**Hand-over after the visit: AC servo motor, 0.85 kW**

The customer makes motors and drives for machine tools. Its buyers keep older lathes and mills running, and need a flange-mounted AC servo motor for the feed screws that works with the amplifiers and cables already there. It plans 6,000 a year.

**Ratings**
- 5.39 N m at 1,500 rpm continuously, 15.2 N m peak, 2,500 rpm at most.
- The amplifier supplies 200 V three-phase, 6.2 A rated and 17 A peak, and is set for eight poles. It handles overload protection and shorts the phases for emergency stops.
- Position signals at 5 V: 5,000 lines a turn, an index and three pole signals.
- Shaft load 490 N radial, 31 mm before the flange, and 98 N axial.
- Unpowered cogging below 0.1 N m, for slow feeds.

**Must fit**
- Flange 130 mm square, pilot 110 h7 by 6 mm, four 9 mm holes on a 145 mm circle.
- Shaft tip 58 mm before the flange: 1:10 taper from 16 mm, 28 mm long, starting 18 mm out; 5 mm key; M10 x 1.25 end.
- Existing cable plugs, which mate with MS3102A18-10P (power) and MS3102A20-29P (signals).
- A well 145 mm square and 300 mm deep behind the flange. Both connectors face the open side, within 125 mm of the axis.
- Some machines will need a 25 x 40 x 7 lip seal; the others keep the shaft side dry.

**Conditions**
- 0 to 40 °C, no fan, coolant splashing the body.
- 20,000 hours without greasing.
- At most 15 kg, because one fitter lifts it in.

**Money and shop**
- Factory cost up to 240 euros.
- The customer's presses free only one flat piece per stroke. Two people can do fine alignment, and only at a bench.

---

## What the amplifier and the screw ask for

The current is fixed, so the motor must make 5.39 / 6.2 = 0.87 N m/A rated and 15.2 / 17 = 0.89 N m/A at peak. It must also stay under 200 V at 2,500 rpm.

The radial load acts 40.5 mm ahead of the front bearing's centre, and the bearings stand 204 mm apart. The front one takes 490 x 244.5 / 204 = 587 N, the rear one 97 N. The rotor's weight adds about 21 N to each.

## Choices that set the layout

| Question | Taken | Rejected | Why |
|---|---|---|---|
| Magnets | ferrite arcs, 16 of 57 g | neodymium | It would shorten the motor, but ferrite already fits the 300 mm well, and the cost aim rules out the dearer magnet |
| Frame | aluminium extrusion | cast iron | 2,860 mm² x 197 mm is 1.5 kg in aluminium and 4.1 kg in iron; a 13 kg motor would become 15.5 kg |
| | | die-cast frame | 1° of draft over 197 mm costs 3.4 mm a side |
| Encoder | own bearings, on the shaft | disc on the shaft, sensor on the bracket | Warm growth exceeds the optical gap |
| Power connector | on a box | straight on the frame | Its solder cups would end 55 mm from the axis, on the end turns |

The body is a 129 mm tube with four arms, 130 mm over all. Its corners stay open, so a 13 mm screw head on the 145 circle clears the tube by 1.5 mm.

## Torque from ferrite

The stator has 24 slots, a 77 mm bore and a 115 mm stack. Four coils of 43 turns make a phase. I estimate 0.66 mWb through each turn with the magnets at 100 °C. That gives 1.5 x 4 x 172 x 0.00066 x √2 = 0.96 N m/A, so 5.95 N m at 6.2 A and 16.3 N m at 17 A, before iron and friction losses. With the magnets at the frame's 110 °C, ferrite's 0.2 per cent a kelvin leaves 5.8 and 15.9 N m. Cold, at an estimated 0.78 mWb, the no-load line voltage at top speed is about 172 V.

The wire is 1.2 mm. With their enamel, forty-three of them fill 55 of a lined slot's 91 mm², about 60 per cent, which can still be inserted by hand.

The magnets are 8.85 mm thick under a 0.4 mm glass band, with a 0.6 mm running gap. At 2,500 rpm each pulls outward with 0.057 x 0.033 x 262² = 129 N, which puts about 7 MPa in the band. The phase short on a cold machine is the hard case for ferrite, so I take Y30H-2, a grade of high coercivity.

Twenty-four slots and eight poles cog every 15°. The two magnet rows therefore stand 7.5° apart, which cancels the main term. Turning over the front row's sheets gives this offset from one punched shape. As the presses free one piece a stroke, the rotor sheet needs its own strip and can't come out of the stator's bore.

## Holding the stack in a frame that grows

The stack is 0.1 mm larger than its seat and goes into a heated frame. With both 70 K warm, aluminium outgrows steel by 11e-6 x 118 x 70 = 0.09 mm, and the grip is nearly gone. Retaining compound therefore carries torque and heat. Peak torque asks only 258 N over 42,600 mm², or 0.006 MPa.

Four M6 tie bolts clamp the frame between the brackets. At 5 kN each and a friction coefficient of 0.15, the joints hold 3 kN against the 230 N that peak torque makes at their radius.

## Shaft and bearings

A 6205 in front locates the shaft. Its inner ring sits between a shoulder and a circlip; a plate clamps its outer ring, since a snap ring in the bore would leave end play. The 6204 behind slides against a wave washer of about 130 N.

With thrust and preload, the front bearing's equivalent load is 0.56 x 608 + 1.9 x 228 = 774 N. Against a 14 kN rating that is 5,900 million turns, or 39,000 h at 2,500 rpm.

The C45 shaft sees about 40 MPa of combined stress at its 16 mm neck and at the output keyseat, before notch effects. It yields at around 300 MPa. A notch factor of 3 makes that 120 MPa, under an endurance limit of about 200 MPa.

## Reading 27 µm lines on a warm motor

At a track radius of 21.5 mm, 5,000 lines are 27 µm apart, and the disc must run 0.08 mm from its mask. Between front bearing and encoder, frame and shaft differ by 11e-6 x 224 x 70 = 0.17 mm when equally warm, and I allow 0.3 mm when the frame leads. So disc and mask share a housing with two preloaded 6802 bearings. A flat spring stops the housing turning and lets it follow the shaft.

This also makes the encoder a unit that the two people who can align it finish at the bench. For 6,000 a year each must align 3,000, which has still to be timed. At top speed the signal is 5,000 x 2,500 / 60 = 208 kHz; the detector handles 400 kHz.

## Pieces, materials and processes

| Pieces | Material | Process | What it asks of the shape |
|---|---|---|---|
| Brackets, encoder cover, connector box, encoder housing | A380 | die casting, machined seats | draft, cored thick places |
| Frame | 6063-T6 | extruded, sawn, bored | one section throughout |
| Laminations | M400-50A | stamping | a strip for each shape |
| Shaft | C45 | turned, milled, ground | centres in both ends |
| Bearing plate | S235 | stamping, recessed, tapped | plain outline |
| Balance plates | brass C260 | stamping, bored | plain ring |
| Tie bolts | 23MnB4 | cold heading, rolled thread | shank at rolling size |
| Encoder hub | stainless 420 | turning | grows nearly as glass |
| Plate spring | stainless 301 | stamping | flat |
| Slot liners, wedges | PET | drawn profile; die cutting | constant section; flat |
| Gaskets | NBR | die cutting | flat |
| Rating plate, hot-surface sign | PET | die cutting | flat |
| Encoder board | FR4 | etched, components soldered on | a straight edge for the plug |

Magnets, wire, bearings, optics, connectors and small hardware are bought.

## Leads, earth and splash

Three 1.25 mm² leads run from the power receptacle through a bush to the winding, with slack so that the receptacle can be lifted for soldering. The earth lead ends on a bare land of the frame, inside the box. Fifteen signal wires end in a keyed plug that passes through the receptacle's hole after the cover is shut.

O-rings seal the bracket spigots, and flat gaskets the cover, box and receptacles. The lip seal's seat is always machined.

## Building and opening it

1. Wind and varnish the stator, shrink it into the frame, and solder and close the power connector.
2. Build the rotor with its bearings, fit it to the front bracket and draw up the clamp plate.
3. Lower the framed stator over the rotor on a guide, add the rear bracket and tighten the tie bolts.
4. Push on the encoder, time its pole signals against the generated voltage, and close the cover. Then push in the signal plug and screw down its receptacle.

The encoder comes off without opening the motor: first the signal receptacle and its plug, then the cover, two spring screws and one set screw.

## Check against the brief

| Target | Verdict |
|---|---|
| 5.39 and 15.2 N m | calculated 5.8 and 15.9 N m at 110 °C; to be tested, with a longer stack if they fall short |
| 2,500 rpm on 200 V | calculated 172 V cold at no load; to be tested |
| Continuous duty, 40 °C, no fan | not met by the encoder's plug, socket and emitter or the NBR parts; the rest to be tested |
| Cogging below 0.1 N m | estimated 0.07; to be tested |
| 5,000 lines, index, pole signals | provided; accuracy to be tested |
| Shaft loads | met, about 120 MPa with notches against 200 MPa |
| 20,000 h | met for main bearing fatigue, 39,000 h; ordinary grease won't last at 110 °C, so a high-temperature one must be chosen, its life worked out and tested |
| Flange, shaft end, connectors, seal seat | met: 130 mm square, pilot 109.98 x 6 mm, four 9 mm holes on 145 mm; 1:10 taper from 16 mm, 18 to 46 mm out, 5 mm key, M10 x 1.25 to 58 mm; both MS3102A types; seat 40 x 7 mm |
| Well 145 x 300 mm | met, 130 x 264.5 mm; only the connectors, their seats, the thin rating plate and the equally thin sign stand out further, on the open side |
| Connectors within 125 mm | met, 109 mm |
| 15 kg | met, about 13 kg |
| Cold phase short | to be tested at 0 °C |
| Splash | to be tested; the shaft opening is only a narrow gap without the lip seal |
| 240 euros | not costed; ferrite, extrusion and die castings serve it, but quotes and shop times are still needed |

Heat is the main risk. The warm winding loses 3 x 6.2² x 1.3 ohm = 150 W. The finned frame's 0.13 m² sheds about 90 W at 70 K of rise and 10 W/m²K, so the machine's flange must take much of the rest. How much it can take has to be worked out; if too little, the frame needs more fin area. At 40 °C that rise makes the frame 110 °C hot, which burns a hand. The frame therefore carries a hot-surface sign on its open side, but a sign only warns, and protection from touch is still missed: before release, the open side of the well needs a vented guard, fitted during the duty test too. How it is fixed to the machines, lets the two cables out and leaves enough vent area has to be worked out with the customer. Other weak spots:

- The wire is class F, but the plain PET liner isn't; a class F rating needs film faced with fleece.
- The encoder's plug is limited to 105 °C and its emitter to 110 °C. Behind a frame at 110 °C, plug, socket and emitter must be changed before release to types for 125 °C, like the detector. These types have still to be chosen: the new plug must pass the receptacle's hole, its socket must fit between board and cover, and the emitter's beam must fill the disc's tracks.
- There is no sensor in the winding; the amplifier's trip curve must be compared with the winding's warming, or a sensor added.
- The O-rings, the gaskets and the leads' bush are NBR, which hardens in long service above about 100 °C; they must change to HNBR.
- Brackets and cover are earthed only through their joints and screws, and paint would break that path. The frame's and brackets' joint faces are therefore masked when they are painted, and one cover screw, put in without sealant, stands on a toothed washer that bites through the cover's paint. Continuity still needs a test.

The model doesn't have the guard yet, and still has the old plug, socket, emitter and NBR parts.

design.py (build123d, millimetres) builds the pieces and their assembly, and ends with product, the parts list, where each made piece names the folder of its shop programs. Its other words: bodies: what moves as one, the first standing still; joins: how the copies of a body hold; joints: a tree, each at 0 in the pose drawn; cables: drawn only; order: each copy with the way it comes from, and how far; show: about six seconds of the product at work; stands: false if it is held, hung or bolted down; mounted: what a wall, door or bench holds; in_place: wound, tied or threaded where it sits; carries: the load of its use; yearly: how many are made in a year; spec: the ratings, loads, sizes and flows of such a product; drives: what moves each axis; tools: tool points with their payload. Part 1 of 3:

FILE: design.py
"""Flange-mounted AC servo motor: 0.85 kW, 1500 rpm, 5.39 N m, 200 V, eight poles, 5000-line encoder.

Pieces on the motor's axis are drawn along Z, which points to the rear, with Y up.
A station is a distance behind the flange face.
"""
from math import cos, degrees, hypot, radians, sin, tan

from build123d import *


# ---- Housing ----
SQUARE = 130
HALF = SQUARE / 2
ARM, TUBE_R = 79, 64.5  # the body's section: a tube with four arms
ROOT_R, TIP_R = 2, 0.8
DRAFT, CORE_DRAFT, STOCK = 1, 2, 0.5  # die castings: outside, inside, and metal left for machining
LEAD_IN, CAST_R = 0.5, 0.5
FRAME_FRONT, FRAME_REAR, BRACKET_REAR, EAR_END, COVER_END = 14, 211, 223, 260, 264.5
GASKET_T, GASKET_SET = 1, 0.8  # free and squeezed
TIE_AT, TIE_HOLE, TIE_D, TIE_HEAD, TIE_KEY = (56.5, 34), 6.6, 6, 10, 5
TIE_LENGTH, TIE_THREAD, TIE_SHANK, TIE_SOCKET = 215, 20, 5.35, 3.3  # the shank keeps the size from which the thread is rolled
TIE_CHANNEL = 7.2  # wide enough for the extrusion's tolerance
COVER_SCREW_AT = (59, -34)
DOWEL_AT, DOWEL_D, DOWEL_DEPTH, DOWEL_SLIP = (25, -61), 3, 7, 3.2  # tight in the brackets, free in frame and cover
SPIGOT_L, SPIGOT_WALL, SPIGOT_PLAY = 8, 4, 0.06
CORD, GROOVE_FROM, GROOVE_W, GROOVE_DEPTH = 2, 2.5, 2.8, 1.5  # O-rings on the spigots
RIB = 3

# ---- Front bracket: the 130 servo flange, pilot 110 h7 ----
FLANGE_T, FLANGE_CORNERS, FLANGE_BLEND = 11, 166, 14
MOUNT_CIRCLE, MOUNT_HOLE = 145, 9
RECESS_D, RECESS_DEPTH = 12, 7
PILOT_D, PILOT_H, RIM_R, PILOT_FACE = 109.98, 6, 51.5, -4
BOSS_R, BOSS_FRONT, PLINTH_R, PLINTH_H = 25, -11, 30, 1
SEAL_D, SEAL_FLOOR, SHAFT_HOLE = 40, -4, 26  # seat for the optional 25 x 40 x 7 lip seal
POCKET_ANGLES, POCKET_FROM, POCKET_TO, POCKET_W, POCKET_FLOOR = (30, 150, 270), 34, 50, 16, 2
PLATE_SCREW_R, PLATE_SCREW_HOLE = (POCKET_FROM + POCKET_TO) / 2, 5.5
RIM_CORE_R, RIM_CORE_W, EAR_CORE_AT, CORNER_CORE_AT = 60.9, 3.4, (33, 55.5), (58, 44)
DIMPLE_R, DIMPLE_D, DIMPLE_DEPTH = 33, 4, 2.5
FRONT_BEARING, FRONT_BEARING_AT = (25, 52, 15), 2  # 6205
FRONT_BEARING_END = FRONT_BEARING_AT + FRONT_BEARING[2]
PLATE_T, PLATE_HOLE, PLATE_LOBE = 5, 45, 8
PLATE_RECESS, PLATE_RECESS_D = 1, FRONT_BEARING[1] + 0.1  # the plate centres itself on the outer ring
PLATE_NIP = 0.2  # rim and bosses stay so far short of the plate, so that it also clamps a ring 0.12 under its width
PLATE_AT = FRONT_BEARING_END - PLATE_RECESS
SEAT_RIM = PLATE_AT - PLATE_NIP

# ---- Frame ----
FRAME_L = FRAME_REAR - FRAME_FRONT
SIDE_GROOVES = [(1.5, 7, 2), (10, 15, 3.5), (18, 23, 5), (25, 30, 4.5), (32, 37.5, 3.2)]  # from, to, depth
TOP_GROOVES = [(28.5, 32.5, 3.2), (34.3, 37.7, 3.2)]  # the same underneath
FIN_R = 0.6
EXTRUDED_BORE, FRONT_SEAT, STATOR_SEAT, REAR_SEAT = 114.5, 116, 118, 119
LEAD_HOLE_AT, LEAD_HOLE = 189, 16
LAND_W, LAND_R, LAND_DEPTH, LAND_PLAY = 34.4, 5.2, 0.3, 0.2  # bare milled seat of the box's feet and of the earth lug
EARTH_AT, LUG_ANGLE = 173.5, 30

BRACKET_T = BRACKET_REAR - FRAME_REAR
STEP_D, STEP_H, BACK_WALL = 123, 3.5, 3.5
REAR_BEARING, WAVE_ROOM = (20, 47, 14), 2.5  # 6204 and its wave washer
BRACKET_BACK = BRACKET_T + STEP_H
REAR_SEAT_FLOOR = BRACKET_BACK - BACK_WALL
REAR_SEAT_MOUTH = REAR_SEAT_FLOOR - WAVE_ROOM - REAR_BEARING[2]
ENCODER_HOLE = 35
BOSS_CIRCLE_R, MOUNT_ANGLES, MOUNT_H, MOUNT_TAP_DEPTH = 44, (45, 225), 7, 11  # two bosses carry the encoder's plate spring
MOUNT_TOP = BRACKET_BACK + MOUNT_H

# ---- Encoder cover ----
COVER_FRONT = BRACKET_REAR + GASKET_SET
COVER_L, EAR_L = COVER_END - COVER_FRONT, EAR_END - COVER_FRONT
CROWN_ARM, COVER_WALL, MOUTH_DEPTH, COVER_SCREW_HOLE = 54, 3, 3.2, 4.5
PAD_W, PAD_TOP, PAD_END, PAD_HOLE = 41, HALF + 4.5, 262.5, 30

# ---- Receptacles to MIL-DTL-5015: flange, screw spacing, thread, mouth, rear barrel ----
POWER_SHELL = (34.9, 27, 28.6, 24, 25.4)  # MS3102A18-10P, 1 1/8-18 UNEF
SIGNAL_SHELL = (38.1, 29.4, 31.8, 27.2, 28.6)  # MS3102A20-29P, 1 1/4-18 UNEF
SHELL_FLANGE_T, SHELL_FRONT, SHELL_BACK, SHELL_MOUTH, SHELL_HOLE = 2.5, 20, 6, 14, 3.2
SHELL_PITCH, SHELL_THREAD_DEPTH, SHELL_TURNS = 25.4 / 18, 0.6, 9  # the coupling threads are drawn as rings
CUP_END, POWER_PIN_END, SIGNAL_PIN_END, CONTACT_GRIP = -10, 21, 18, 0.03
POWER_AT, SIGNAL_AT = 185, 242.5
# Inserts 18-10 and 20-29: seen from above the letters run clockwise from the key, which lies between a ring's last letter and A
SHELL_KEY = 270
POWER_RINGS, SIGNAL_RINGS = [("ABCD", 4.7, 45)], [("ABCDEFGHJKLM", 9.5, 15), ("NPRST", 4.6, 0)]  # letters, radius, angle from the key to the first
PHASES, EARTH_CONTACT = {"A": "red", "B": "white", "C": "black"}, "D"  # U, V and W
# The encoder's harness, in the order of the plug's ways: contact, net, colour of the wire
HARNESS = [("A", "A_P", "blue"), ("B", "A_N", "white"), ("C", "B_P", "green"), ("D", "B_N", "white"), ("E", "Z_P", "yellow"), ("F", "Z_N", "white"),
           ("G", "GND", "black"), ("H", "+5V", "red"), ("J", "FRAME", "grey"),
           ("K", "U_P", "violet"), ("L", "U_N", "white"), ("M", "V_P", "brown"), ("N", "V_N", "white"), ("P", "W_P", "orange"), ("R", "W_N", "white")]
BOX_W, BOX_H, BOX_WALL, BOX_CORNER, BOX_SHOULDER, BOX_FOOT, BOX_FOOT_H, BOX_HOLE, BOX_SCREW_HOLE = 40, 20.7, 2.5, 4, 3, 42, 3, 27, 3.4
# Receptacle, box and frame are clamped bare metal on bare metal, which earths them; the gaskets lie beside these faces
BOX_FEET_W, BOX_FEET_R, BOX_FEET_H, BOX_RECESS_D = LAND_W - 2 * LAND_PLAY, LAND_R - LAND_PLAY, GASKET_SET + LAND_DEPTH, 33
BOX_BASE, LAND = HALF + GASKET_SET, HALF - LAND_DEPTH
POWER_BASE, SIGNAL_BASE = BOX_BASE + BOX_H, PAD_TOP + GASKET_SET
LABEL, LABEL_AT, LABEL_T = (55, 77), 93, 0.25
SIGN_CORNERS, SIGN_AT = [(-15, -13, 2), (15, -13, 2), (0, 13, 2)], 34

# ---- Stator ----
SHEET_T, STATOR_SHEETS, STACK_FRONT = 0.5, 230, 48
STACK_L = STATOR_SHEETS * SHEET_T
STACK_REAR = STACK_FRONT + STACK_L
STATOR_D, STATOR_BORE = STATOR_SEAT + 0.1, 77  # shrunk in over retaining compound, which carries torque and heat once the frame is 70 K warm
GUIDE_PIN_L, GUIDE_PIN_AT, GUIDE_PLAY = 8, STACK_REAR - 3, 0.2  # a dowel at the seat's mouth clocks the stack as it goes in
SLOTS, TOOTH, SLOT_MOUTH, SLOT_TOP, SLOT_FLOOR, SLOT_R = 24, 3.4, 2.4, 39.6, 53, 1
SLOT_PITCH = 360 / SLOTS
WELD_GROOVE_R = 2
LINER_T = 0.5  # thicker than film, so that it can be drawn as a profile
LINER_OVER, LINER_PLAY, WEDGE_T, WEDGE_W, WEDGE_LAP = 3, 0.02, 0.5, 6, 2
LINED = LINER_T + 2 * LINER_PLAY  # from the iron to what lies inside the liner
WEDGE_AT = SLOT_TOP + LINED
TURNS, WIRE = 43, 1.2  # 55 mm2 over the enamel, in 91 mm2 of slot and at least as much of end turn
END_TURN, COIL_SPAN, PHASE_GAP = 22, 3, 0.4
INNER_TIER, OUTER_TIER, TIER_SHIFT = (40.8, 47.8), (48.2, 54.7), (3.5, 9)
BINDING_T, BINDING_W = 0.3, 9

# ---- Rotor ----
POLES, ROW_L, MAGNET_ARC = 8, 58.5, 40
ROW_SKEWS = (-SLOT_PITCH / 4, SLOT_PITCH / 4)  # against cogging the two rows lie half a slot apart: the front row's sheets are turned over
NIB_W, NIB_H, NIB_R = 2.1, 1, 0.3  # nibs on the sheets place the magnets against the key
MAGNET_PLAY = 0.25  # at each end, for the tolerances of ferrite and stack
BED_T = 0.15  # the adhesive under the magnets takes up the scatter of their radius
CORE_L = len(ROW_SKEWS) * ROW_L
ROW_SHEETS = round(ROW_L / SHEET_T)
CORE_FRONT = STACK_FRONT + (STACK_L - CORE_L) / 2
CORE_REAR = CORE_FRONT + CORE_L
CORE_D, CORE_BORE, MAGNET_D, BAND_T, GLUE = 57, 34, 75, 0.4, 0.05
BALANCE_D, BALANCE_BORE, BALANCE_T = 74, 32, 4
CORE_KEY, CORE_KEY_DEPTH = (10, 8, 110), 5  # DIN 6885 A

# ---- Encoder; heights are from the underside of its housing ----
# It rides on the shaft in two bearings of its own, which hold the optical gap. A plate spring stops it turning,
# and follows the 0.3 by which the warm frame outgrows the shaft.
ENCODER_CLEAR = 1
ENCODER_AT = FRAME_REAR + BRACKET_BACK + ENCODER_CLEAR
HOUSING_R, HOUSING_WALL, HOUSING_BASE, HOUSING_H, WINDOW_W, WINDOW_SILL = 35, 3, 3, 19, 10, 12
ENCODER_BEARING, ENCODER_WAVE_ROOM, ENCODER_SEAT_PLAY = (15, 24, 5), 2, 0.02  # two 6802, preloaded by a wave washer and then bonded
SLEEVE_D, SLEEVE_FRONT, SLEEVE_TOP, LIP_AT, LIP_BORE = 30, -3, 11, 9.5, 21.8
ENCODER_BEARINGS_AT = (LIP_AT - ENCODER_BEARING[2], LIP_AT - 2 * ENCODER_BEARING[2] - ENCODER_WAVE_ROOM)
RING_GROOVE_D, RING_GROOVE_W, RING_D, RING_T = 14.4, 1.1, 17.9, 1  # snap ring SW 15
SOCKET_ANGLE = 90  # toward the hole for the receptacle
POST_ANGLES, POST_CIRCLE_R, POST_D, POST_TAP_DEPTH, BOARD_AT = (30, 150, 270), 34, 7.5, 9, 20
EAR_ANGLES, EAR_D, EAR_H = (135, 315), 8, MOUNT_H - ENCODER_CLEAR
SPRING_T, SPRING_W, SPRING_EYE, SPRING_SLOT, SPRING_HOLE, SPRING_SWING = 0.5, 3, 9, 4.5, 3.2, 5
TOWER_ANGLE, TRACK_R, TOWER_W, WIRE_SLOT = SOCKET_ANGLE + 90, 21.5, 14, 5
EMITTER_D, EMITTER_L, EMITTER_AT, LEG_PITCH, LEG_DROP, LEG_REACH = 8, 7.5, 5, 2.5, 1.2, 5
DISC_D, DISC_BORE, DISC_FLAT, DISC_T, DISC_AT = 54, 20, 9, 0.5, 13  # the flat of its bore sets the pole tracks to the hub's screw
HUB_BORE, HUB_SHOULDER_D, HUB_FLANGE, HUB_FLANGE_T, HUB_END, SET_SCREW_AT = 10, 17.5, 26, 1.5, 19, 16.2
OPTICAL_GAP = 0.08  # lines of 27 um in light of 880 nm keep 95 per cent of their contrast
MASK_FROM, MASK_TO, MASK_W, MASK_T, MASK_CORNER, MASK_BED = 15.5, 34.5, 14, 1, 2, 0.1  # its bed of glue takes up the tolerances under the gap
MASK_AT = DISC_AT + DISC_T + OPTICAL_GAP
PERCH_FROM, PERCH_TO, PERCH_W, PERCH_CORNER = 28.5, 38, 20, 2.2  # the block beside the disc in which the mask lies
DETECTOR, DETECTOR_AT = (10, 13), 15
BOARD_D, BOARD_T, BOARD_HOLE, BOARD_FLAT = 78, 1.6, 3.2, 36
SOCKET, PLUG, PLUG_IN, PLUG_OUT, WAY_PITCH = (10.5, 20.6, 6.4), (16.4, 4.2), 5, 2.5, 2  # Molex Milli-Grid, 2 x 8 ways

# ---- Shaft: 1:10 taper from 16 with a 5 mm key and an M10 x 1.25 tip ----
TIP, TIP_D, TIP_PITCH, RELIEF_D, RELIEF_W = -58, 10, 1.25, 8.2, 2
TAPER_D, TAPER_START, TAPER_L, TAPER = 16, -18, 28, 0.1
TAPER_END, TAPER_SMALL = TAPER_START - TAPER_L, TAPER_D - TAPER * TAPER_L
COLLAR_D, COLLAR_FRONT, NECK_R = 24.9, -12.5, 2
CENTRE_D, CENTRE_PILOT, CENTRE_DEPTH = 5, 2, 5
CLIP_GROOVE_D, CLIP_GROOVE_W, CLIP_T = 23.9, 1.3, 1.2  # DIN 471
JOURNAL_OVER, PLATE_PRESS, KEY_PRESS, SLIP = 0.01, 0.06, 0.02, 0.04
FRONT_SHOULDER_D, REAR_SHOULDER_D, UNDERCUT_W, UNDERCUT = 31, 26, 2, 0.3
REAR_BEARING_AT = FRAME_REAR + REAR_SEAT_MOUTH
REAR_JOURNAL_END = REAR_BEARING_AT + REAR_BEARING[2] + 1
HUB_FRONT = REAR_JOURNAL_END - ENCODER_AT  # the encoder's hub is pushed home against the journal's end
SHAFT_END, FLAT_DEPTH, FLAT_W = ENCODER_AT + HUB_END, 0.5, 6
OUTPUT_KEY, OUTPUT_KEY_AT, OUTPUT_KEY_FLOOR = (5, 5, 18), -31, 4.3
KEY_ANGLE = 225


def turned(point, angle):
    """A point of the XY plane, turned about Z."""
    c, s = cos(radians(angle)), sin(radians(angle))
    return point[0] * c - point[1] * s, point[0] * s + point[1] * c


def polar(r, angle):
    return turned((r, 0), angle)


def pinwheel(point):
    return [turned(point, 90 * k) for k in range(4)]


def corners(spacing):
    return pinwheel((spacing / 2, spacing / 2))


def lean(height, angle=CORE_DRAFT):
    return height * tan(radians(angle))


def outline(points):
    """A sketch from corners (u, v), or (u, v, radius) where they are rounded."""
    with BuildSketch() as sketch:
        Polygon(*[p[:2] for p in points], align=None)
        for u, v, *radius in points:
            if radius:
                fillet(sketch.vertices().sort_by_distance((u, v, 0))[0], radius[0])
    return sketch.sketch


def section(points):
    """Half a section for a revolve about Z, from corners (r, z)."""
    return Plane.XZ * outline(points)


def cross(z=0, half=HALF, arm=ARM, tube=TUBE_R, root=ROOT_R, tip=TIP_R):
    """The body's section at height z."""
    with BuildSketch() as sketch:
        Circle(tube)
        RectangleRounded(2 * half, arm, tip)
        RectangleRounded(arm, 2 * half, tip)
        fillet([v for v in sketch.vertices() if abs(hypot(v.X, v.Y) - tube) < 1e-4], root)
    return Pos(0, 0, z) * sketch.sketch


def pin(d, z0, z1, draft=CORE_DRAFT):
    """A drafted round, d across at z0 and narrowing toward z1."""
    r = d / 2
    with BuildPart() as part:
        revolve(section([(0, z0), (r, z0), (r - lean(abs(z1 - z0), draft), z1), (0, z1)]), Axis.Z)
    return part.part


def inside_corners(part):
    """The sharp hollow edges of a casting, which its die must have rounded."""
    faces_at, hollow = {}, []
    for face in part.faces():
        for edge in face.edges():
            faces_at.setdefault(edge, []).append(face)
    for edge, faces in faces_at.items():
        first, second = faces[0].normal_at(edge @ 0.5), faces[-1].normal_at(edge @ 0.5)
        if first.get_angle(second) > 30 and part.is_inside(edge @ 0.5 + (first - second).normalized() * 0.05):
            hollow.append(edge)
    return hollow


def spigot_contour(d, face, way):
    """A bracket's spigot from its chamfered end to the joint face; way is the direction in which it stands."""
    r, end = (d - SPIGOT_PLAY) / 2, face + way * SPIGOT_L
    return [(r - 2 * LEAD_IN, end + way * LEAD_IN), (r, end - way * LEAD_IN), (r, face)]


def cord_groove(d, face, way):
    """Root diameter and the two flanks of a spigot's O-ring groove."""
    return d - 2 * GROOVE_DEPTH, face + way * GROOVE_FROM, face + way * (GROOVE_FROM + GROOVE_W)


def groove_section(root, z0, z1):
    return section([(root / 2, z0), (root / 2 + 3, z0), (root / 2 + 3, z1), (root / 2, z1)])


TIE_POINTS, COVER_SCREW_POINTS = pinwheel(TIE_AT), pinwheel(COVER_SCREW_AT)
MOUNT_POINTS = pinwheel(polar(MOUNT_CIRCLE / 2, 45))
PLATE_SCREW_POINTS = [polar(PLATE_SCREW_R, a) for a in POCKET_ANGLES]
EAR_POINTS, SPRING_MOUNT_POINTS = [[polar(BOSS_CIRCLE_R, a) for a in angles] for angles in (EAR_ANGLES, MOUNT_ANGLES)]
POWER_PINS, SIGNAL_PINS = [{letter: polar(r, SHELL_KEY - first - 360 * k / len(letters)) for letters, r, first in rings for k, letter in enumerate(letters)}
                           for rings in (POWER_RINGS, SIGNAL_RINGS)]
POST_POINTS = [polar(POST_CIRCLE_R, a) for a in POST_ANGLES]
TOWER_POINT = polar(TRACK_R, TOWER_ANGLE)
BOARD_HOLES = [turned(p, -SOCKET_ANGLE) for p in POST_POINTS]
WELD_GROOVE_POINTS = pinwheel(polar(STATOR_D / 2 + 0.5, 45 + SLOT_PITCH / 2))
PLATE_CORNERS = [(*polar(PLATE_SCREW_R + PLATE_LOBE * 2, a), PLATE_LOBE) for a in POCKET_ANGLES]
OUTSIDE = FLANGE_CORNERS / 2 + 2  # a radius clear of every corner

# Turned contours (r, z), in the order in which a tool follows them
PILOT_CONTOUR = [(PILOT_D / 2 - 2 * LEAD_IN, -PILOT_H - LEAD_IN), (PILOT_D / 2, -PILOT_H + LEAD_IN), (PILOT_D / 2, 0), (OUTSIDE, 0)]
SEAL_CONTOUR = [(SEAL_D / 2 + 2 * LEAD_IN, BOSS_FRONT - LEAD_IN), (SEAL_D / 2, BOSS_FRONT + LEAD_IN), (SEAL_D / 2, SEAL_FLOOR), (SHAFT_HOLE / 2, SEAL_FLOOR), (SHAFT_HOLE / 2, 1)]
FRONT_SPIGOT_CONTOUR = spigot_contour(FRONT_SEAT, FRAME_FRONT, 1) + [(OUTSIDE, FRAME_FRONT)]
FRONT_SEAT_CONTOUR = [(POCKET_TO - 1, SEAT_RIM), (FRONT_BEARING[1] / 2 + LEAD_IN, SEAT_RIM), (FRONT_BEARING[1] / 2, SEAT_RIM - LEAD_IN), (FRONT_BEARING[1] / 2, FRONT_BEARING_AT), (PLATE_HOLE / 2 - 1.5, FRONT_BEARING_AT)]
PLATE_CONTOUR = [(PLATE_RECESS_D / 2 + 0.6, -0.3), (PLATE_RECESS_D / 2, 0.3), (PLATE_RECESS_D / 2, PLATE_RECESS), (PLATE_HOLE / 2 - 1, PLATE_RECESS)]
FRAME_CONTOUR = [(REAR_SEAT / 2 + 0.8, FRAME_L + 0.5), (REAR_SEAT / 2, FRAME_L - 1.5), (REAR_SEAT / 2, STACK_REAR - FRAME_FRONT + 4), (STATOR_SEAT / 2, STACK_REAR - FRAME_FRONT + 2),
                 (STATOR_SEAT / 2, STACK_FRONT - FRAME_FRONT), (FRONT_SEAT / 2, STACK_FRONT - FRAME_FRONT), (FRONT_SEAT / 2, -1)]
FRAME_MOUTH_CONTOUR = [(FRONT_SEAT / 2 + 0.8, -0.5), (FRONT_SEAT / 2 - 1, 4)]
REAR_SPIGOT_CONTOUR = spigot_contour(REAR_SEAT, 0, -1) + [(OUTSIDE, 0)]
REAR_SEAT_CONTOUR = [(REAR_BEARING[1] / 2 + 2 * LEAD_IN, REAR_SEAT_MOUTH - LEAD_IN), (REAR_BEARING[1] / 2, REAR_SEAT_MOUTH + LEAD_IN), (REAR_BEARING[1] / 2, REAR_SEAT_FLOOR),
                     (ENCODER_HOLE / 2, REAR_SEAT_FLOOR), (ENCODER_HOLE / 2, BRACKET_BACK + 1)]
STEP_CONTOUR = [((STEP_D - SPIGOT_PLAY) / 2 - 2 * LEAD_IN, BRACKET_BACK + LEAD_IN), ((STEP_D - SPIGOT_PLAY) / 2, BRACKET_BACK - LEAD_IN), ((STEP_D - SPIGOT_PLAY) / 2, BRACKET_T), (OUTSIDE, BRACKET_T)]
COVER_MOUTH_CONTOUR = [(STEP_D / 2 + 0.8, -0.4), (STEP_D / 2, 0.4), (STEP_D / 2, MOUTH_DEPTH), (STEP_D / 2 - 1.5, MOUTH_DEPTH)]
HOUSING_CONTOUR = [(SLEEVE_D / 2 - 2 * LEAD_IN, SLEEVE_FRONT - LEAD_IN), (SLEEVE_D / 2, SLEEVE_FRONT + LEAD_IN), (SLEEVE_D / 2, 0), (BOSS_CIRCLE_R + EAR_D, 0)]
ENCODER_SEAT, HUB_JOURNAL = ENCODER_BEARING[1] + ENCODER_SEAT_PLAY, ENCODER_BEARING[0] + JOURNAL_OVER
SLEEVE_CONTOUR = [(ENCODER_SEAT / 2 + 2 * LEAD_IN, SLEEVE_FRONT - LEAD_IN), (ENCODER_SEAT / 2, SLEEVE_FRONT + LEAD_IN), (ENCODER_SEAT / 2, LIP_AT), (LIP_BORE / 2, LIP_AT), (LIP_BORE / 2, SLEEVE_TOP + LEAD_IN)]
HUB_FRONT_CONTOUR = [(HUB_JOURNAL / 2 - LEAD_IN, HUB_FRONT), (HUB_JOURNAL / 2, HUB_FRONT + 1), (HUB_JOURNAL / 2, LIP_AT), (HUB_SHOULDER_D / 2, LIP_AT),
                     (HUB_SHOULDER_D / 2, DISC_AT - HUB_FLANGE_T), (HUB_FLANGE / 2, DISC_AT - HUB_FLANGE_T)]
HUB_REAR_CONTOUR = [(DISC_BORE / 2 - GLUE - 0.3, HUB_END), (DISC_BORE / 2 - GLUE, HUB_END - 0.3), (DISC_BORE / 2 - GLUE, DISC_AT), (HUB_FLANGE / 2, DISC_AT)]
HUB_GROOVE = (RING_GROOVE_D, ENCODER_BEARINGS_AT[1] - RING_GROOVE_W, ENCODER_BEARINGS_AT[1])

FRONT_JOURNAL, REAR_JOURNAL = FRONT_BEARING[0] + JOURNAL_OVER, REAR_BEARING[0] + JOURNAL_OVER
PLATE_SEAT, CORE_SEAT, STUB_D = BALANCE_BORE + PLATE_PRESS, CORE_BORE - SLIP, HUB_BORE - SLIP / 2
PLATE_SEAT_L = BALANCE_T + 2
SHAFT_FRONT_CONTOUR = [
    (TIP_D / 2 - 0.9, TIP), (TIP_D / 2, TIP + 0.9), (TIP_D / 2, TAPER_END), (TAPER_SMALL / 2 - 0.3, TAPER_END), ((TAPER_SMALL + 0.3 * TAPER) / 2, TAPER_END + 0.3),
    (TAPER_D / 2, TAPER_START), (TAPER_D / 2, COLLAR_FRONT, NECK_R), (COLLAR_D / 2 - LEAD_IN, COLLAR_FRONT), (COLLAR_D / 2, COLLAR_FRONT + LEAD_IN),
    (COLLAR_D / 2, FRONT_BEARING_AT - 1), (FRONT_JOURNAL / 2, FRONT_BEARING_AT - 0.5), (FRONT_JOURNAL / 2, FRONT_BEARING_END),
    (FRONT_SHOULDER_D / 2 - 0.3, FRONT_BEARING_END), (FRONT_SHOULDER_D / 2, FRONT_BEARING_END + 0.3),
    (FRONT_SHOULDER_D / 2, CORE_FRONT - PLATE_SEAT_L - 1), (PLATE_SEAT / 2, CORE_FRONT - PLATE_SEAT_L), (PLATE_SEAT / 2, CORE_FRONT), (CORE_SEAT / 2, CORE_FRONT)]
SHAFT_REAR_CONTOUR = [
    (STUB_D / 2 - LEAD_IN, SHAFT_END), (STUB_D / 2, SHAFT_END - LEAD_IN), (STUB_D / 2, REAR_JOURNAL_END),
    (REAR_JOURNAL / 2 - LEAD_IN, REAR_JOURNAL_END), (REAR_JOURNAL / 2, REAR_JOURNAL_END - 1), (REAR_JOURNAL / 2, REAR_BEARING_AT),
    (REAR_SHOULDER_D / 2 - 0.3, REAR_BEARING_AT), (REAR_SHOULDER_D / 2, REAR_BEARING_AT - 0.3), (REAR_SHOULDER_D / 2, CORE_REAR + PLATE_SEAT_L + 1, 2),
    (PLATE_SEAT / 2 - LEAD_IN, CORE_REAR + PLATE_SEAT_L + 1), (PLATE_SEAT / 2, CORE_REAR + PLATE_SEAT_L), (PLATE_SEAT / 2, CORE_REAR),
    (CORE_SEAT / 2 - 0.3, CORE_REAR), (CORE_SEAT / 2, CORE_REAR - 0.3)]
# Grooves: root diameter, from, to
SHAFT_FRONT_GROOVES = [(RELIEF_D, TAPER_END - RELIEF_W, TAPER_END), (CLIP_GROOVE_D, FRONT_BEARING_AT - CLIP_GROOVE_W, FRONT_BEARING_AT),
                       (FRONT_BEARING[0] - 2 * UNDERCUT, FRONT_BEARING_END - UNDERCUT_W, FRONT_BEARING_END)]
SHAFT_REAR_GROOVES = [(REAR_BEARING[0] - 2 * UNDERCUT, REAR_BEARING_AT, REAR_BEARING_AT + UNDERCUT_W)]
CORE_KEY_AT, CORE_KEY_FLOOR, FLAT_AT = CORE_FRONT + CORE_L / 2, CORE_BORE / 2 - CORE_KEY_DEPTH, HUB_BORE / 2 - FLAT_DEPTH


# ---------------------------------------------------------------- housing

def front_casting():
    """The front bracket as it leaves the die, which parts at the flange face."""
    wall_r, seat_r, boss_top, spigot_end = FRONT_SEAT / 2 - SPIGOT_WALL, FRONT_BEARING[1] / 2, SEAT_RIM + STOCK, FRAME_FRONT + SPIGOT_L
    hole_r, relief_r, joint = SHAFT_HOLE / 2 - STOCK, PLATE_HOLE / 2, FRAME_FRONT + STOCK
    with BuildPart() as part:
        with BuildSketch(Plane.XY.offset(-STOCK)) as flange:
            Rectangle(SQUARE, SQUARE)
            Circle(FLANGE_CORNERS / 2, mode=Mode.INTERSECT)
            fillet([v for v in flange.vertices() if abs(max(abs(v.X), abs(v.Y)) - HALF) < 1e-4], FLANGE_BLEND)
        extrude(amount=joint + STOCK, taper=DRAFT)
        with BuildPart(mode=Mode.INTERSECT):  # behind the flange only the body's section goes on
            Box(2 * SQUARE, 2 * SQUARE, 2 * FLANGE_T)
            extrude(cross(FLANGE_T, half=HALF + 5), amount=joint - FLANGE_T, taper=DRAFT)
        Cylinder(wall_r + 2, 4 * joint, mode=Mode.SUBTRACT)
        revolve(section([
            (hole_r - 0.2, -STOCK), (hole_r, SEAL_FLOOR - STOCK), (SEAL_D / 2 - STOCK - 0.3, SEAL_FLOOR - STOCK, 0.8), (SEAL_D / 2 - STOCK, BOSS_FRONT),
            (BOSS_R, BOSS_FRONT, 1), (BOSS_R + 0.4, PILOT_FACE - PLINTH_H, 2.5), (PLINTH_R - 0.5, PILOT_FACE - PLINTH_H), (PLINTH_R + 0.5, PILOT_FACE),
            (RIM_R - 0.6, PILOT_FACE, 0.8), (RIM_R, -PILOT_H, 0.5), (PILOT_D / 2 + STOCK - 0.2, -PILOT_H), (PILOT_D / 2 + STOCK, -STOCK, 0.6),
            (FRONT_SEAT / 2 + 2, -STOCK), (FRONT_SEAT / 2 + 2, joint), (FRONT_SEAT / 2 + STOCK, joint, 0.6), (FRONT_SEAT / 2 + STOCK - 0.2, spigot_end), (wall_r + 0.4, spigot_end),
            (wall_r - 0.4, 0, 2), (seat_r + 4.6, 0, 2), (seat_r + 4, boss_top), (seat_r - STOCK + 0.2, boss_top), (seat_r - STOCK - 0.3, FRONT_BEARING_AT + STOCK, 0.8),
            (relief_r, FRONT_BEARING_AT + STOCK), (relief_r - 0.2, 0, 0.8), (hole_r - 0.15, 0)]), Axis.Z)
        with BuildSketch(Plane.XY.offset(-1)):  # ribs
            with PolarLocations((seat_r + 2 + wall_r + 1) / 2, 6, POCKET_ANGLES[0]):
                Rectangle(wall_r - seat_r - 1, RIB + 0.5)
        extrude(amount=FLANGE_T + 1, taper=CORE_DRAFT)
        with BuildSketch(Plane.XY.offset(-1)):  # backs of the pockets
            with PolarLocations(PLATE_SCREW_R - 0.5, 3, POCKET_ANGLES[0]):
                RectangleRounded(POCKET_TO - POCKET_FROM + 10, POCKET_W + 6, 2)
        extrude(amount=POCKET_FLOOR + 4, taper=CORE_DRAFT)
        with Locations(*PLATE_SCREW_POINTS):
            add(pin(11.5, POCKET_FLOOR + 1, boss_top))
        with BuildSketch(Plane.XY.offset(PILOT_FACE - 0.5)):
            with PolarLocations(PLATE_SCREW_R, 3, POCKET_ANGLES[0]):
                RectangleRounded(POCKET_TO - POCKET_FROM - 1, POCKET_W, 1)
        extrude(amount=POCKET_FLOOR - PILOT_FACE + 0.5, taper=3, mode=Mode.SUBTRACT)
        with Locations((DIMPLE_R, 0), (-DIMPLE_R, 0)):
            add(pin(DIMPLE_D, PILOT_FACE, PILOT_FACE + DIMPLE_DEPTH, 5), mode=Mode.SUBTRACT)
        with BuildSketch(Plane.XY.offset(joint)):  # the rim and the corners are cored from behind
            for k in range(4):
                SlotArc(Edge.make_circle(RIM_CORE_R, Plane.XY, 90 * k + 39, 90 * k + 113), RIM_CORE_W)
        extrude(amount=RIB - joint, taper=3, mode=Mode.SUBTRACT)
        with Locations(*pinwheel(EAR_CORE_AT)):
            add(pin(9.5, joint, RIB + 0.5, 3), mode=Mode.SUBTRACT)
        with Locations(*pinwheel(CORNER_CORE_AT), *pinwheel(CORNER_CORE_AT[::-1])):
            add(pin(6, FLANGE_T, RIB + 0.5, 3), mode=Mode.SUBTRACT)
        with Locations(*MOUNT_POINTS):  # cored leads for the drills
            add(pin(MOUNT_HOLE - STOCK, FLANGE_T, -STOCK), mode=Mode.SUBTRACT)
        with Locations(*TIE_POINTS):
            add(pin(RECESS_D - STOCK, -STOCK, RECESS_DEPTH - STOCK, 3), mode=Mode.SUBTRACT)
            add(pin(TIE_HOLE - STOCK, joint, RECESS_DEPTH + 1, 3), mode=Mode.SUBTRACT)
        with Locations(*PLATE_SCREW_POINTS):
            add(pin(PLATE_SCREW_HOLE - STOCK, boss_top, POCKET_FLOOR + 2), mode=Mode.SUBTRACT)
        fillet(inside_corners(part.part), CAST_R)
    return part.part


def make_front_bracket():
    with BuildPart() as part:
        add(front_casting())
        revolve(section(PILOT_CONTOUR + [(OUTSIDE, -PILOT_H - LEAD_IN)]), Axis.Z, mode=Mode.SUBTRACT)
        revolve(section(SEAL_CONTOUR + [(0, 1), (0, BOSS_FRONT - LEAD_IN)]), Axis.Z, mode=Mode.SUBTRACT)
        revolve(section(FRONT_SPIGOT_CONTOUR + [(OUTSIDE, FRONT_SPIGOT_CONTOUR[0][1])]), Axis.Z, mode=Mode.SUBTRACT)
        revolve(groove_section(*cord_groove(FRONT_SEAT, FRAME_FRONT, 1)), Axis.Z, mode=Mode.SUBTRACT)
        revolve(section(FRONT_SEAT_CONTOUR + [(FRONT_SEAT_CONTOUR[-1][0], SEAT_RIM + 1), (FRONT_SEAT_CONTOUR[0][0], SEAT_RIM + 1)]), Axis.Z, mode=Mode.SUBTRACT)
        with Locations(*MOUNT_POINTS):
            Hole(MOUNT_HOLE / 2)
        with Locations(Plane.YX):
            with Locations(*[(y, x) for x, y in TIE_POINTS]):
                CounterBoreHole(TIE_HOLE / 2, RECESS_D / 2, RECESS_DEPTH)
        with Locations(*PLATE_SCREW_POINTS):
            Hole(PLATE_SCREW_HOLE / 2)
        with Locations((*DOWEL_AT, FRAME_FRONT)):
            Hole(DOWEL_D / 2, DOWEL_DEPTH)
    return part.part


def frame_profile():
    """The extruded section: fins on the sides, a flat band above and below, and a bolt channel in each ear."""
    with BuildSketch() as sketch:
        add(cross(tip=FIN_R))
        for grooves, angles in ((SIDE_GROOVES, (0, 180)), (TOP_GROOVES, (90, 270))):
            for start, end, depth in grooves:
                with Locations(*[Rot(0, 0, a) * Pos(HALF, side * (start + end) / 2) for a in angles for side in (1, -1)]):
                    RectangleRounded(2 * depth, end - start, 1, mode=Mode.SUBTRACT)
        fillet([v for v in sketch.vertices() if abs(max(abs(v.X), abs(v.Y)) - HALF) < 1e-4 and min(abs(v.X), abs(v.Y)) < ARM / 2 - 1], FIN_R)
        Circle(EXTRUDED_BORE / 2, mode=Mode.SUBTRACT)
        with Locations(*TIE_POINTS, *pinwheel(TIE_AT[::-1])):
            Circle(TIE_CHANNEL / 2, mode=Mode.SUBTRACT)
    return sketch.sketch


def make_frame():
    with BuildPart() as part:
        extrude(frame_profile(), amount=FRAME_L)
        revolve(section(FRAME_CONTOUR + [(0, -1), (0, FRAME_CONTOUR[0][1])]), Axis.Z, mode=Mode.SUBTRACT)
        revolve(section(FRAME_MOUTH_CONTOUR + [(FRAME_MOUTH_CONTOUR[1][0], FRAME_MOUTH_CONTOUR[0][1])]), Axis.Z, mode=Mode.SUBTRACT)
        with BuildSketch(Plane.XZ.offset(-HALF)):
            with Locations((0, POWER_AT - FRAME_FRONT)):
                RectangleRounded(LAND_W, LAND_W, LAND_R)
        extrude(amount=LAND_DEPTH, mode=Mode.SUBTRACT)
        with BuildSketch(Plane.XZ.offset(-HALF)):
            with Locations((0, LEAD_HOLE_AT - FRAME_FRONT)):
                Circle(LEAD_HOLE / 2)
            with Locations((0, EARTH_AT - FRAME_FRONT)):
                Circle(4 / 2)  # M4
            with Locations(*[(x, POWER_AT - FRAME_FRONT + z) for x, z in corners(POWER_SHELL[1])]):
                Circle(3 / 2)  # M3
        extrude(amount=HALF / 4, mode=Mode.SUBTRACT)
        with BuildSketch(Plane.XZ.offset(HALF)):  # reamed for the guide pin
            with Locations((0, GUIDE_PIN_AT - FRAME_FRONT)):
                Circle(DOWEL_D / 2)
        extrude(amount=-HALF / 4, mode=Mode.SUBTRACT)
        with Locations((*DOWEL_AT, 0), (*DOWEL_AT, FRAME_L)):
            Cylinder(DOWEL_SLIP / 2, 2 * DOWEL_DEPTH, mode=Mode.SUBTRACT)
    return part.part


def pad_profile(top):
    """The raised band on top of rear bracket and cover, at the parting of their dies."""
    return Pos(0, 0, -STOCK) * outline([(-PAD_W / 2, HALF - 2), (PAD_W / 2, HALF - 2), (PAD_W / 2, top, 1), (-PAD_W / 2, top, 1)])


def rear_casting():
    """The rear bracket as it leaves the die, which parts at the joint with the frame."""
    wall_r, seat_r, floor = REAR_SEAT / 2 - SPIGOT_WALL, REAR_BEARING[1] / 2, REAR_SEAT_FLOOR - STOCK
    hole_r, back, step_r = ENCODER_HOLE / 2 - STOCK, BRACKET_BACK, STEP_D / 2 + STOCK
    with BuildPart() as part:
        extrude(cross(-STOCK), amount=BRACKET_T + 2 * STOCK, taper=DRAFT)
        extrude(pad_profile(PAD_TOP), amount=BRACKET_T + 2 * STOCK, taper=DRAFT)
        Cylinder(wall_r + 2, 4 * back, mode=Mode.SUBTRACT)
        revolve(section([
            (hole_r - 0.2, floor), (seat_r - STOCK - 0.3, floor, 0.8), (seat_r - STOCK + 0.2, REAR_SEAT_MOUTH), (seat_r + 4, REAR_SEAT_MOUTH), (seat_r + 4.6, floor, 2),
            (wall_r - 0.3, floor, 2), (wall_r + 0.4, -SPIGOT_L), (REAR_SEAT / 2 + STOCK - 0.2, -SPIGOT_L), (REAR_SEAT / 2 + STOCK, -STOCK, 0.6),
            (step_r, -STOCK), (step_r, BRACKET_T + STOCK), (step_r - 0.2, back), (hole_r, back)]), Axis.Z)
        with BuildSketch(Plane.XY.offset(floor + 1)):
            with PolarLocations((seat_r + 2 + wall_r + 1) / 2, 8):
                Rectangle(wall_r - seat_r - 1, RIB + 0.4)
        extrude(amount=-(floor - 1), taper=CORE_DRAFT)
        with Locations(*SPRING_MOUNT_POINTS):
            add(pin(9, floor + 1, floor - RIB))
            add(pin(9.5, back - 1, MOUNT_TOP + STOCK))
            add(pin(3, MOUNT_TOP + STOCK, back - 1.5, 1.5), mode=Mode.SUBTRACT)
        for angle, reach in ((0, 28), (90, 28), (180, 28), (270, DOWEL_AT[0] - 4.5)):  # the arms are cored from behind
            with BuildSketch(Plane.XY.offset(back).rotated((0, 0, angle))) as pocket:
                Polygon((0, -28), (HALF - 2.7, -28), (HALF - 2.7, reach), (0, reach), align=None)
                Circle(wall_r + RIB - 0.5, mode=Mode.SUBTRACT)
                fillet(pocket.vertices(), 1.5)
            extrude(amount=RIB - back, taper=CORE_DRAFT, mode=Mode.SUBTRACT)
        with Locations(*pinwheel((51.3, -33.5)), *pinwheel((49.3, 35.4)), (DOWEL_AT[0], 5.7 + DOWEL_AT[1])):
            add(pin(4.6, back, RIB), mode=Mode.SUBTRACT)
        with Locations(*TIE_POINTS):  # cored leads for the drills
            add(pin(TIE_D - 1.5, BRACKET_T + STOCK, 1.5), mode=Mode.SUBTRACT)
        with Locations(*COVER_SCREW_POINTS):
            add(pin(3, BRACKET_T + STOCK, 3.5, 1.5), mode=Mode.SUBTRACT)
        fillet([edge for edge in inside_corners(part.part) if edge.center().Z < BRACKET_T or edge.center().Z >= back - 1.5], CAST_R)  # the step's root is turned
    return part.part


def make_rear_bracket():
    with BuildPart() as part:
        add(rear_casting())
        revolve(section(REAR_SPIGOT_CONTOUR + [(OUTSIDE, REAR_SPIGOT_CONTOUR[0][1])]), Axis.Z, mode=Mode.SUBTRACT)
        revolve(groove_section(*cord_groove(REAR_SEAT, 0, -1)), Axis.Z, mode=Mode.SUBTRACT)
        revolve(section(REAR_SEAT_CONTOUR + [(0, REAR_SEAT_CONTOUR[-1][1]), (0, REAR_SEAT_CONTOUR[0][1])]), Axis.Z, mode=Mode.SUBTRACT)
        revolve(section(STEP_CONTOUR + [(OUTSIDE, STEP_CONTOUR[0][1])]), Axis.Z, mode=Mode.SUBTRACT)
        split(bisect_by=Plane.XY.offset(MOUNT_TOP), keep=Keep.BOTTOM)
        with Locations(*TIE_POINTS):
            Hole(TIE_D / 2)
        with Locations(*COVER_SCREW_POINTS):
            Hole(4 / 2)  # M4
        with Locations(*[(*p, MOUNT_TOP) for p in SPRING_MOUNT_POINTS]):
            Hole(4 / 2, MOUNT_TAP_DEPTH)
        with Locations(DOWEL_AT):
            Hole(DOWEL_D / 2)
    return part.part


def receptacle_core(top):
    """The cored recess in the cover's pad, from a height above the axis down to a web that is milled out."""
    floor = HALF - 0.5
    return pin(PAD_HOLE - 1.6 + 2 * lean(top - floor, 3), top, floor, 3)


def cover_casting():
    """The encoder cover as it leaves the die, which parts at its mouth; a slide cores the receptacle's hole."""
    inner = dict(half=HALF - 2.6, arm=ARM - 5.2, tube=STEP_D / 2 - STOCK, root=ROOT_R + 2, tip=2.5)
    ear_inside, crown_inside = EAR_L - COVER_WALL, COVER_L - COVER_WALL
    with BuildPart() as part:
        extrude(cross(-STOCK), amount=COVER_L + STOCK, taper=DRAFT)
        with BuildPart(mode=Mode.INTERSECT):  # the ears stop short of the crown, for the screw heads
            Box(2 * SQUARE, 2 * SQUARE, 2 * EAR_L)
            extrude(cross(EAR_L, half=HALF + 5, arm=CROWN_ARM, tube=TUBE_R - 1), amount=COVER_L - EAR_L, taper=2 * DRAFT)
        extrude(pad_profile(PAD_TOP + 1), amount=PAD_END - COVER_FRONT + STOCK, taper=DRAFT)
        with BuildPart(mode=Mode.SUBTRACT):  # the room inside
            extrude(cross(-STOCK, **inner), amount=crown_inside + STOCK, taper=1.6)
            with BuildPart(mode=Mode.INTERSECT):
                Box(2 * SQUARE, 2 * SQUARE, 2 * ear_inside)
                extrude(cross(ear_inside, half=HALF + 5, arm=CROWN_ARM - 2 * COVER_WALL, tube=TUBE_R - 5), amount=COVER_L - EAR_L, taper=3)
            with BuildSketch(Plane.XY.offset(COVER_L)):  # bosses for the screws and the dowel
                with Locations(*[Rot(0, 0, 90 * k) * Pos(COVER_SCREW_AT[0] + 5, COVER_SCREW_AT[1] - 5) for k in range(4)]):
                    RectangleRounded(20.4, 20.4, 5.2)
                with Locations((DOWEL_AT[0], DOWEL_AT[1] - 3)):
                    SlotCenterToCenter(6, DOWEL_D + 5.4, rotation=90)
            extrude(amount=-COVER_L - 1, taper=1.6, mode=Mode.SUBTRACT)
        with Locations(*COVER_SCREW_POINTS):  # cored leads for the drill
            add(pin(COVER_SCREW_HOLE - 0.3, -STOCK, 17, 1.5), mode=Mode.SUBTRACT)
            add(pin(COVER_SCREW_HOLE - 0.3, EAR_L, EAR_L - 17, 1.5), mode=Mode.SUBTRACT)
        with Locations(Pos(0, 0, SIGNAL_AT - COVER_FRONT) * Rot(-90, 0, 0)):
            add(receptacle_core(PAD_TOP + 2), mode=Mode.SUBTRACT)
        fillet(inside_corners(part.part), CAST_R)
    return part.part


def make_encoder_cover():
    with BuildPart() as part:
        add(cover_casting())
        split(bisect_by=Plane.XY, keep=Keep.TOP)
        split(bisect_by=Plane.XZ.offset(-PAD_TOP), keep=Keep.TOP)
        revolve(section(COVER_MOUTH_CONTOUR + [(COVER_MOUTH_CONTOUR[-1][0], COVER_MOUTH_CONTOUR[0][1])]), Axis.Z, mode=Mode.SUBTRACT)
        with BuildSketch(Plane.XZ.offset(-PAD_TOP)):
            with Locations((0, SIGNAL_AT - COVER_FRONT)):
                Circle(PAD_HOLE / 2)
                with Locations(*corners(SIGNAL_SHELL[1])):
                    Circle(3 / 2)  # M3
        extrude(amount=10, mode=Mode.SUBTRACT)
        with Locations(*COVER_SCREW_POINTS):
            Hole(COVER_SCREW_HOLE / 2)
        with Locations(DOWEL_AT):
            Hole(DOWEL_SLIP / 2, DOWEL_DEPTH)
    return part.part


def box_casting():
    """The connector box as it leaves the die, which parts at its rim."""
    sole = -BOX_FEET_H - STOCK
    with BuildPart() as part:
        with BuildSketch(Plane.XY.offset(-STOCK)):
            RectangleRounded(BOX_W + 0.6, BOX_W + 0.6, BOX_CORNER + 0.3)
        extrude(amount=BOX_H + 2 * STOCK, taper=1.5)
        fillet(part.edges().group_by(Axis.Z)[-1], BOX_SHOULDER)
        with BuildSketch(Plane.XY.offset(-STOCK)):
            RectangleRounded(BOX_FOOT, BOX_FOOT, BOX_CORNER + 1)
        extrude(amount=BOX_FOOT_H + STOCK, taper=3)
        with BuildSketch(Plane.XY.offset(-STOCK)):  # the screw columns run on as feet
            RectangleRounded(BOX_FEET_W + STOCK, BOX_FEET_W + STOCK, BOX_FEET_R)
        extrude(amount=-BOX_FEET_H, taper=3)
        loft([box_room(sole), box_room(BOX_H - COVER_WALL)], ruled=True, mode=Mode.SUBTRACT)
        add(pin(BOX_HOLE + 0.4, BOX_H + STOCK, BOX_H - COVER_WALL, 3), mode=Mode.SUBTRACT)
        with Locations(*corners(POWER_SHELL[1])):  # cored leads for the drill
            add(pin(BOX_SCREW_HOLE - 0.3, sole, 7, 1.5), mode=Mode.SUBTRACT)
            add(pin(BOX_SCREW_HOLE - 0.3, BOX_H + STOCK, BOX_H - 8, 1.5), mode=Mode.SUBTRACT)
        fillet([edge for edge in inside_corners(part.part) if edge.center().Z > 0], CAST_R)  # the feet's roots are milled
    return part.part


def box_room(z=0):
    """The room between the box's four screw columns, at height z."""
    wall, column = BOX_W / 2 - BOX_WALL - lean(z), POWER_SHELL[1] / 2 - 3.5 - lean(z)
    return Pos(0, 0, z) * outline([(*turned(p, 90 * k), r) for k in range(4) for *p, r in ((wall, column, 1.5), (column, column, 3.5), (column, wall, 1.5))])


def make_connector_box():
    with BuildPart() as part:
        add(box_casting())
        split(bisect_by=Plane.XY.offset(-BOX_FEET_H), keep=Keep.TOP)
        split(bisect_by=Plane.XY.offset(BOX_H), keep=Keep.BOTTOM)
        with BuildSketch():  # the rim, under which the gasket lies
            Rectangle(2 * BOX_FOOT, 2 * BOX_FOOT)
            RectangleRounded(BOX_FEET_W, BOX_FEET_W, BOX_FEET_R, mode=Mode.SUBTRACT)
        extrude(amount=-BOX_FEET_H, mode=Mode.SUBTRACT)
        with Locations((0, 0, BOX_H)):
            Hole(BOX_RECESS_D / 2, GASKET_SET)
        with Locations(*corners(POWER_SHELL[1])):
            Hole(BOX_SCREW_HOLE / 2)
    return part.part


def make_tie_bolt():
    with BuildPart() as part:
        revolve(section(shank(TIE_D, TIE_LENGTH)[:3] + [(TIE_D / 2, TIE_THREAD - TIE_LENGTH), (TIE_SHANK / 2, TIE_THREAD - TIE_LENGTH), (TIE_SHANK / 2, 0), (TIE_HEAD / 2, 0),
                                                       (TIE_HEAD / 2, TIE_D - LEAD_IN), (TIE_HEAD / 2 - LEAD_IN, TIE_D), (0, TIE_D)]), Axis.Z)
        with BuildSketch(Plane.XY.offset(TIE_D)):
            RegularPolygon(TIE_KEY / 2, 6, major_radius=False)
        extrude(amount=-TIE_SOCKET, mode=Mode.SUBTRACT)
    return part.part


def make_bearing_plate():
    with BuildPart() as part:
        extrude(outline(PLATE_CORNERS), amount=PLATE_T)
        Hole(PLATE_HOLE / 2)
        revolve(section(PLATE_CONTOUR + [(PLATE_CONTOUR[-1][0], PLATE_CONTOUR[0][1])]), Axis.Z, mode=Mode.SUBTRACT)
        with Locations(*PLATE_SCREW_POINTS):
            Hole(5 / 2)  # M5
    return part.part


# ---------------------------------------------------------------- gaskets and plate

def make_cover_gasket():
    with BuildPart() as part:
        extrude(cross(half=HALF - 0.4, arm=ARM - 0.8, tube=TUBE_R - 0.4), amount=GASKET_T)
        Hole(STEP_D / 2 + 0.1)
        with Locations(*COVER_SCREW_POINTS):
            Hole(COVER_SCREW_HOLE / 2)
        with Locations(DOWEL_AT):
            Hole(DOWEL_D / 2)
    return part.part


def make_box_gasket():
    with BuildPart() as part:
        with BuildSketch():
            RectangleRounded(BOX_FOOT, BOX_FOOT, BOX_CORNER + 1)
            RectangleRounded(LAND_W, LAND_W, LAND_R, mode=Mode.SUBTRACT)
        extrude(amount=GASKET_T)
    return part.part


def shell_flange(shell):
    with BuildSketch() as sketch:
        RectangleRounded(shell[0], shell[0], 3)
        with Locations(*corners(shell[1])):
            Circle(SHELL_HOLE / 2, mode=Mode.SUBTRACT)
    return sketch.sketch

def make_power_gasket():
    return tube(BOX_RECESS_D - 0.8, BOX_HOLE + 0.4, GASKET_T)


def make_signal_gasket():
    with BuildPart() as part:
        extrude(shell_flange(SIGNAL_SHELL), amount=GASKET_T)
        Hole(SIGNAL_SHELL[4] / 2 + 0.2)
    return part.part


def make_rating_plate():
    with BuildPart() as part:
        with BuildSketch():
            RectangleRounded(*LABEL, 2)
        extrude(amount=LABEL_T)
    return part.part


def make_hot_surface_sign():
    """The warning triangle for hot surfaces, ISO 7010 W017."""
    with BuildPart() as part:
        extrude(outline(SIGN_CORNERS), amount=LABEL_T)
    return part.part


# ---------------------------------------------------------------- stator

def slot_side(x, inset=0):
    """Half a slot's width at x along its middle; the teeth have parallel flanks."""
    return x * tan(radians(SLOT_PITCH / 2)) - (TOOTH / 2 + inset) / cos(radians(SLOT_PITCH / 2))


def slot_corners():
    half = [(STATOR_BORE / 2 - 1, SLOT_MOUTH / 2), (SLOT_TOP, SLOT_MOUTH / 2), (SLOT_TOP, slot_side(SLOT_TOP)), (SLOT_FLOOR, slot_side(SLOT_FLOOR), SLOT_R)]
    return [(x, -y, *r) for x, y, *r in half] + half[::-1]


def guide_groove():
    """The keyway in the stack's back, which runs on the guide pin."""
    w, floor, outside = (DOWEL_D + GUIDE_PLAY) / 2, GUIDE_PIN_L + GUIDE_PLAY - HALF, -STATOR_D / 2 - 1
    return [(-w, outside), (w, outside), (w, floor, 0.3), (-w, floor, 0.3)]


def make_stator_lamination():
    with BuildPart() as part:
        with BuildSketch():
            Circle(STATOR_D / 2)
            Circle(STATOR_BORE / 2, mode=Mode.SUBTRACT)
            with PolarLocations(0, SLOTS):
                add(outline(slot_corners()), mode=Mode.SUBTRACT)
            with Locations(*WELD_GROOVE_POINTS):
                Circle(WELD_GROOVE_R, mode=Mode.SUBTRACT)
            add(outline(guide_groove()), mode=Mode.SUBTRACT)
        extrude(amount=SHEET_T)
    return part.part


def make_slot_liner():
    """Film along the slot's floor and flanks, standing out at both ends of the stack. Its lips fold in under the tooth tips, where the wedge laps them."""
    def skin(inset):
        top, floor = SLOT_TOP + inset, SLOT_FLOOR - inset
        half = [(top, WEDGE_W / 2 - WEDGE_LAP), (top, slot_side(top, inset), LINED + 0.1 - inset), (floor, slot_side(floor, inset), SLOT_R - inset)]
        return [(x, -y, *r) for x, y, *r in half] + half[::-1]

    with BuildPart() as part:
        extrude(outline(skin(LINER_PLAY) + skin(LINER_PLAY + LINER_T)[::-1]), amount=STACK_L + 2 * LINER_OVER)
    return part.part


def make_slot_wedge():
    with BuildPart() as part:
        with BuildSketch():
            RectangleRounded(STACK_L + 2 * LINER_OVER, WEDGE_W, 1.5)
        extrude(amount=WEDGE_T)
    return part.part


COIL_BACK = hypot(SLOT_FLOOR - LINED, slot_side(SLOT_FLOOR - LINED, LINED))  # the radius to which a slot is filled


def coil(envelope, window):
    """A bundle of wire round three teeth, about its middle. Beyond the liners its sides spread to a whole slot pitch.
    envelope: the room of its end turn; window: where the other tier's sides pass through it; both (r, z) from the stack's face."""
    outer, inner = (COIL_SPAN + 1) * SLOT_PITCH / 2, (COIL_SPAN - 1) * SLOT_PITCH / 2 + degrees(PHASE_GAP / 2 / OUTER_TIER[0])
    top, floor, face = WEDGE_AT + WEDGE_T + LINER_PLAY, SLOT_FLOOR - LINED, Pos(0, 0, STACK_L / 2)
    half = [(top, slot_side(top, LINED)), (floor, slot_side(floor, LINED), SLOT_R - LINED)]
    with BuildPart() as part:
        for x in (STATOR_BORE / 2 - 6, STATOR_SEAT / 2):
            with BuildSketch(Plane.YZ.offset(x)):
                RectangleRounded(2 * x * tan(radians(outer)) - PHASE_GAP / cos(radians(outer)), STACK_L + 2 * END_TURN + 0.2, 8)
        loft(ruled=True)
        revolve(face * section(envelope), Axis.Z, mode=Mode.INTERSECT)
        revolve(face * Rot(0, 0, -inner) * section(window), Axis.Z, 2 * inner, mode=Mode.SUBTRACT)
        mirror(about=Plane.XY)
        with BuildSketch():
            with PolarLocations(0, 2, -COIL_SPAN * SLOT_PITCH / 2, 2 * COIL_SPAN * SLOT_PITCH):
                add(outline([(x, -y, *r) for x, y, *r in half] + half[::-1]))
        extrude(amount=STACK_L / 2 + TIER_SHIFT[0], both=True)
    return part.part


def make_inner_coil():
    (inside, outside), (start, waist) = INNER_TIER, TIER_SHIFT
    return coil([(inside, start), (COIL_BACK, start), (outside, waist), (outside, END_TURN, 2.5), (inside, END_TURN, 2.5)],
                [(inside - 1, 0), (OUTER_TIER[1], 0), (OUTER_TIER[1], waist + PHASE_GAP), (OUTER_TIER[0], waist + PHASE_GAP), (inside - 1, start)])


def make_outer_coil():
    """Its end turns are pressed outward over the yoke, so that the inner coils pass under them."""
    (inside, outside), (start, waist) = OUTER_TIER, TIER_SHIFT
    return coil([(INNER_TIER[0], start), (COIL_BACK, start), (outside, start + 2), (outside, END_TURN, 1.5), (inside, END_TURN, 1.5), (inside, waist)],
                [(INNER_TIER[0] - 1, 0), (COIL_BACK + 2 * PHASE_GAP, 0), (COIL_BACK + 2 * PHASE_GAP, start), (INNER_TIER[1], waist + 2 * PHASE_GAP), (INNER_TIER[0] - 1, waist + 2 * PHASE_GAP)])


def tube(outer, inner, length):
    with BuildPart() as part:
        with BuildSketch():
            Circle(outer / 2)
            Circle(inner / 2, mode=Mode.SUBTRACT)
        extrude(amount=length)
    return part.part


def make_end_turn_binding():
    return tube(2 * (OUTER_TIER[1] + BINDING_T), 2 * OUTER_TIER[1], BINDING_W)


# ---------------------------------------------------------------- rotor

def centre_hole(face, way):
    """A 60 degree centre hole in the shaft's end."""
    cone = (CENTRE_D - CENTRE_PILOT) / 2 / tan(radians(30))
    return [(0, face + way * (CENTRE_DEPTH + 0.6)), (CENTRE_PILOT / 2, face + way * CENTRE_DEPTH), (CENTRE_PILOT / 2, face + way * cone), (CENTRE_D / 2, face)]
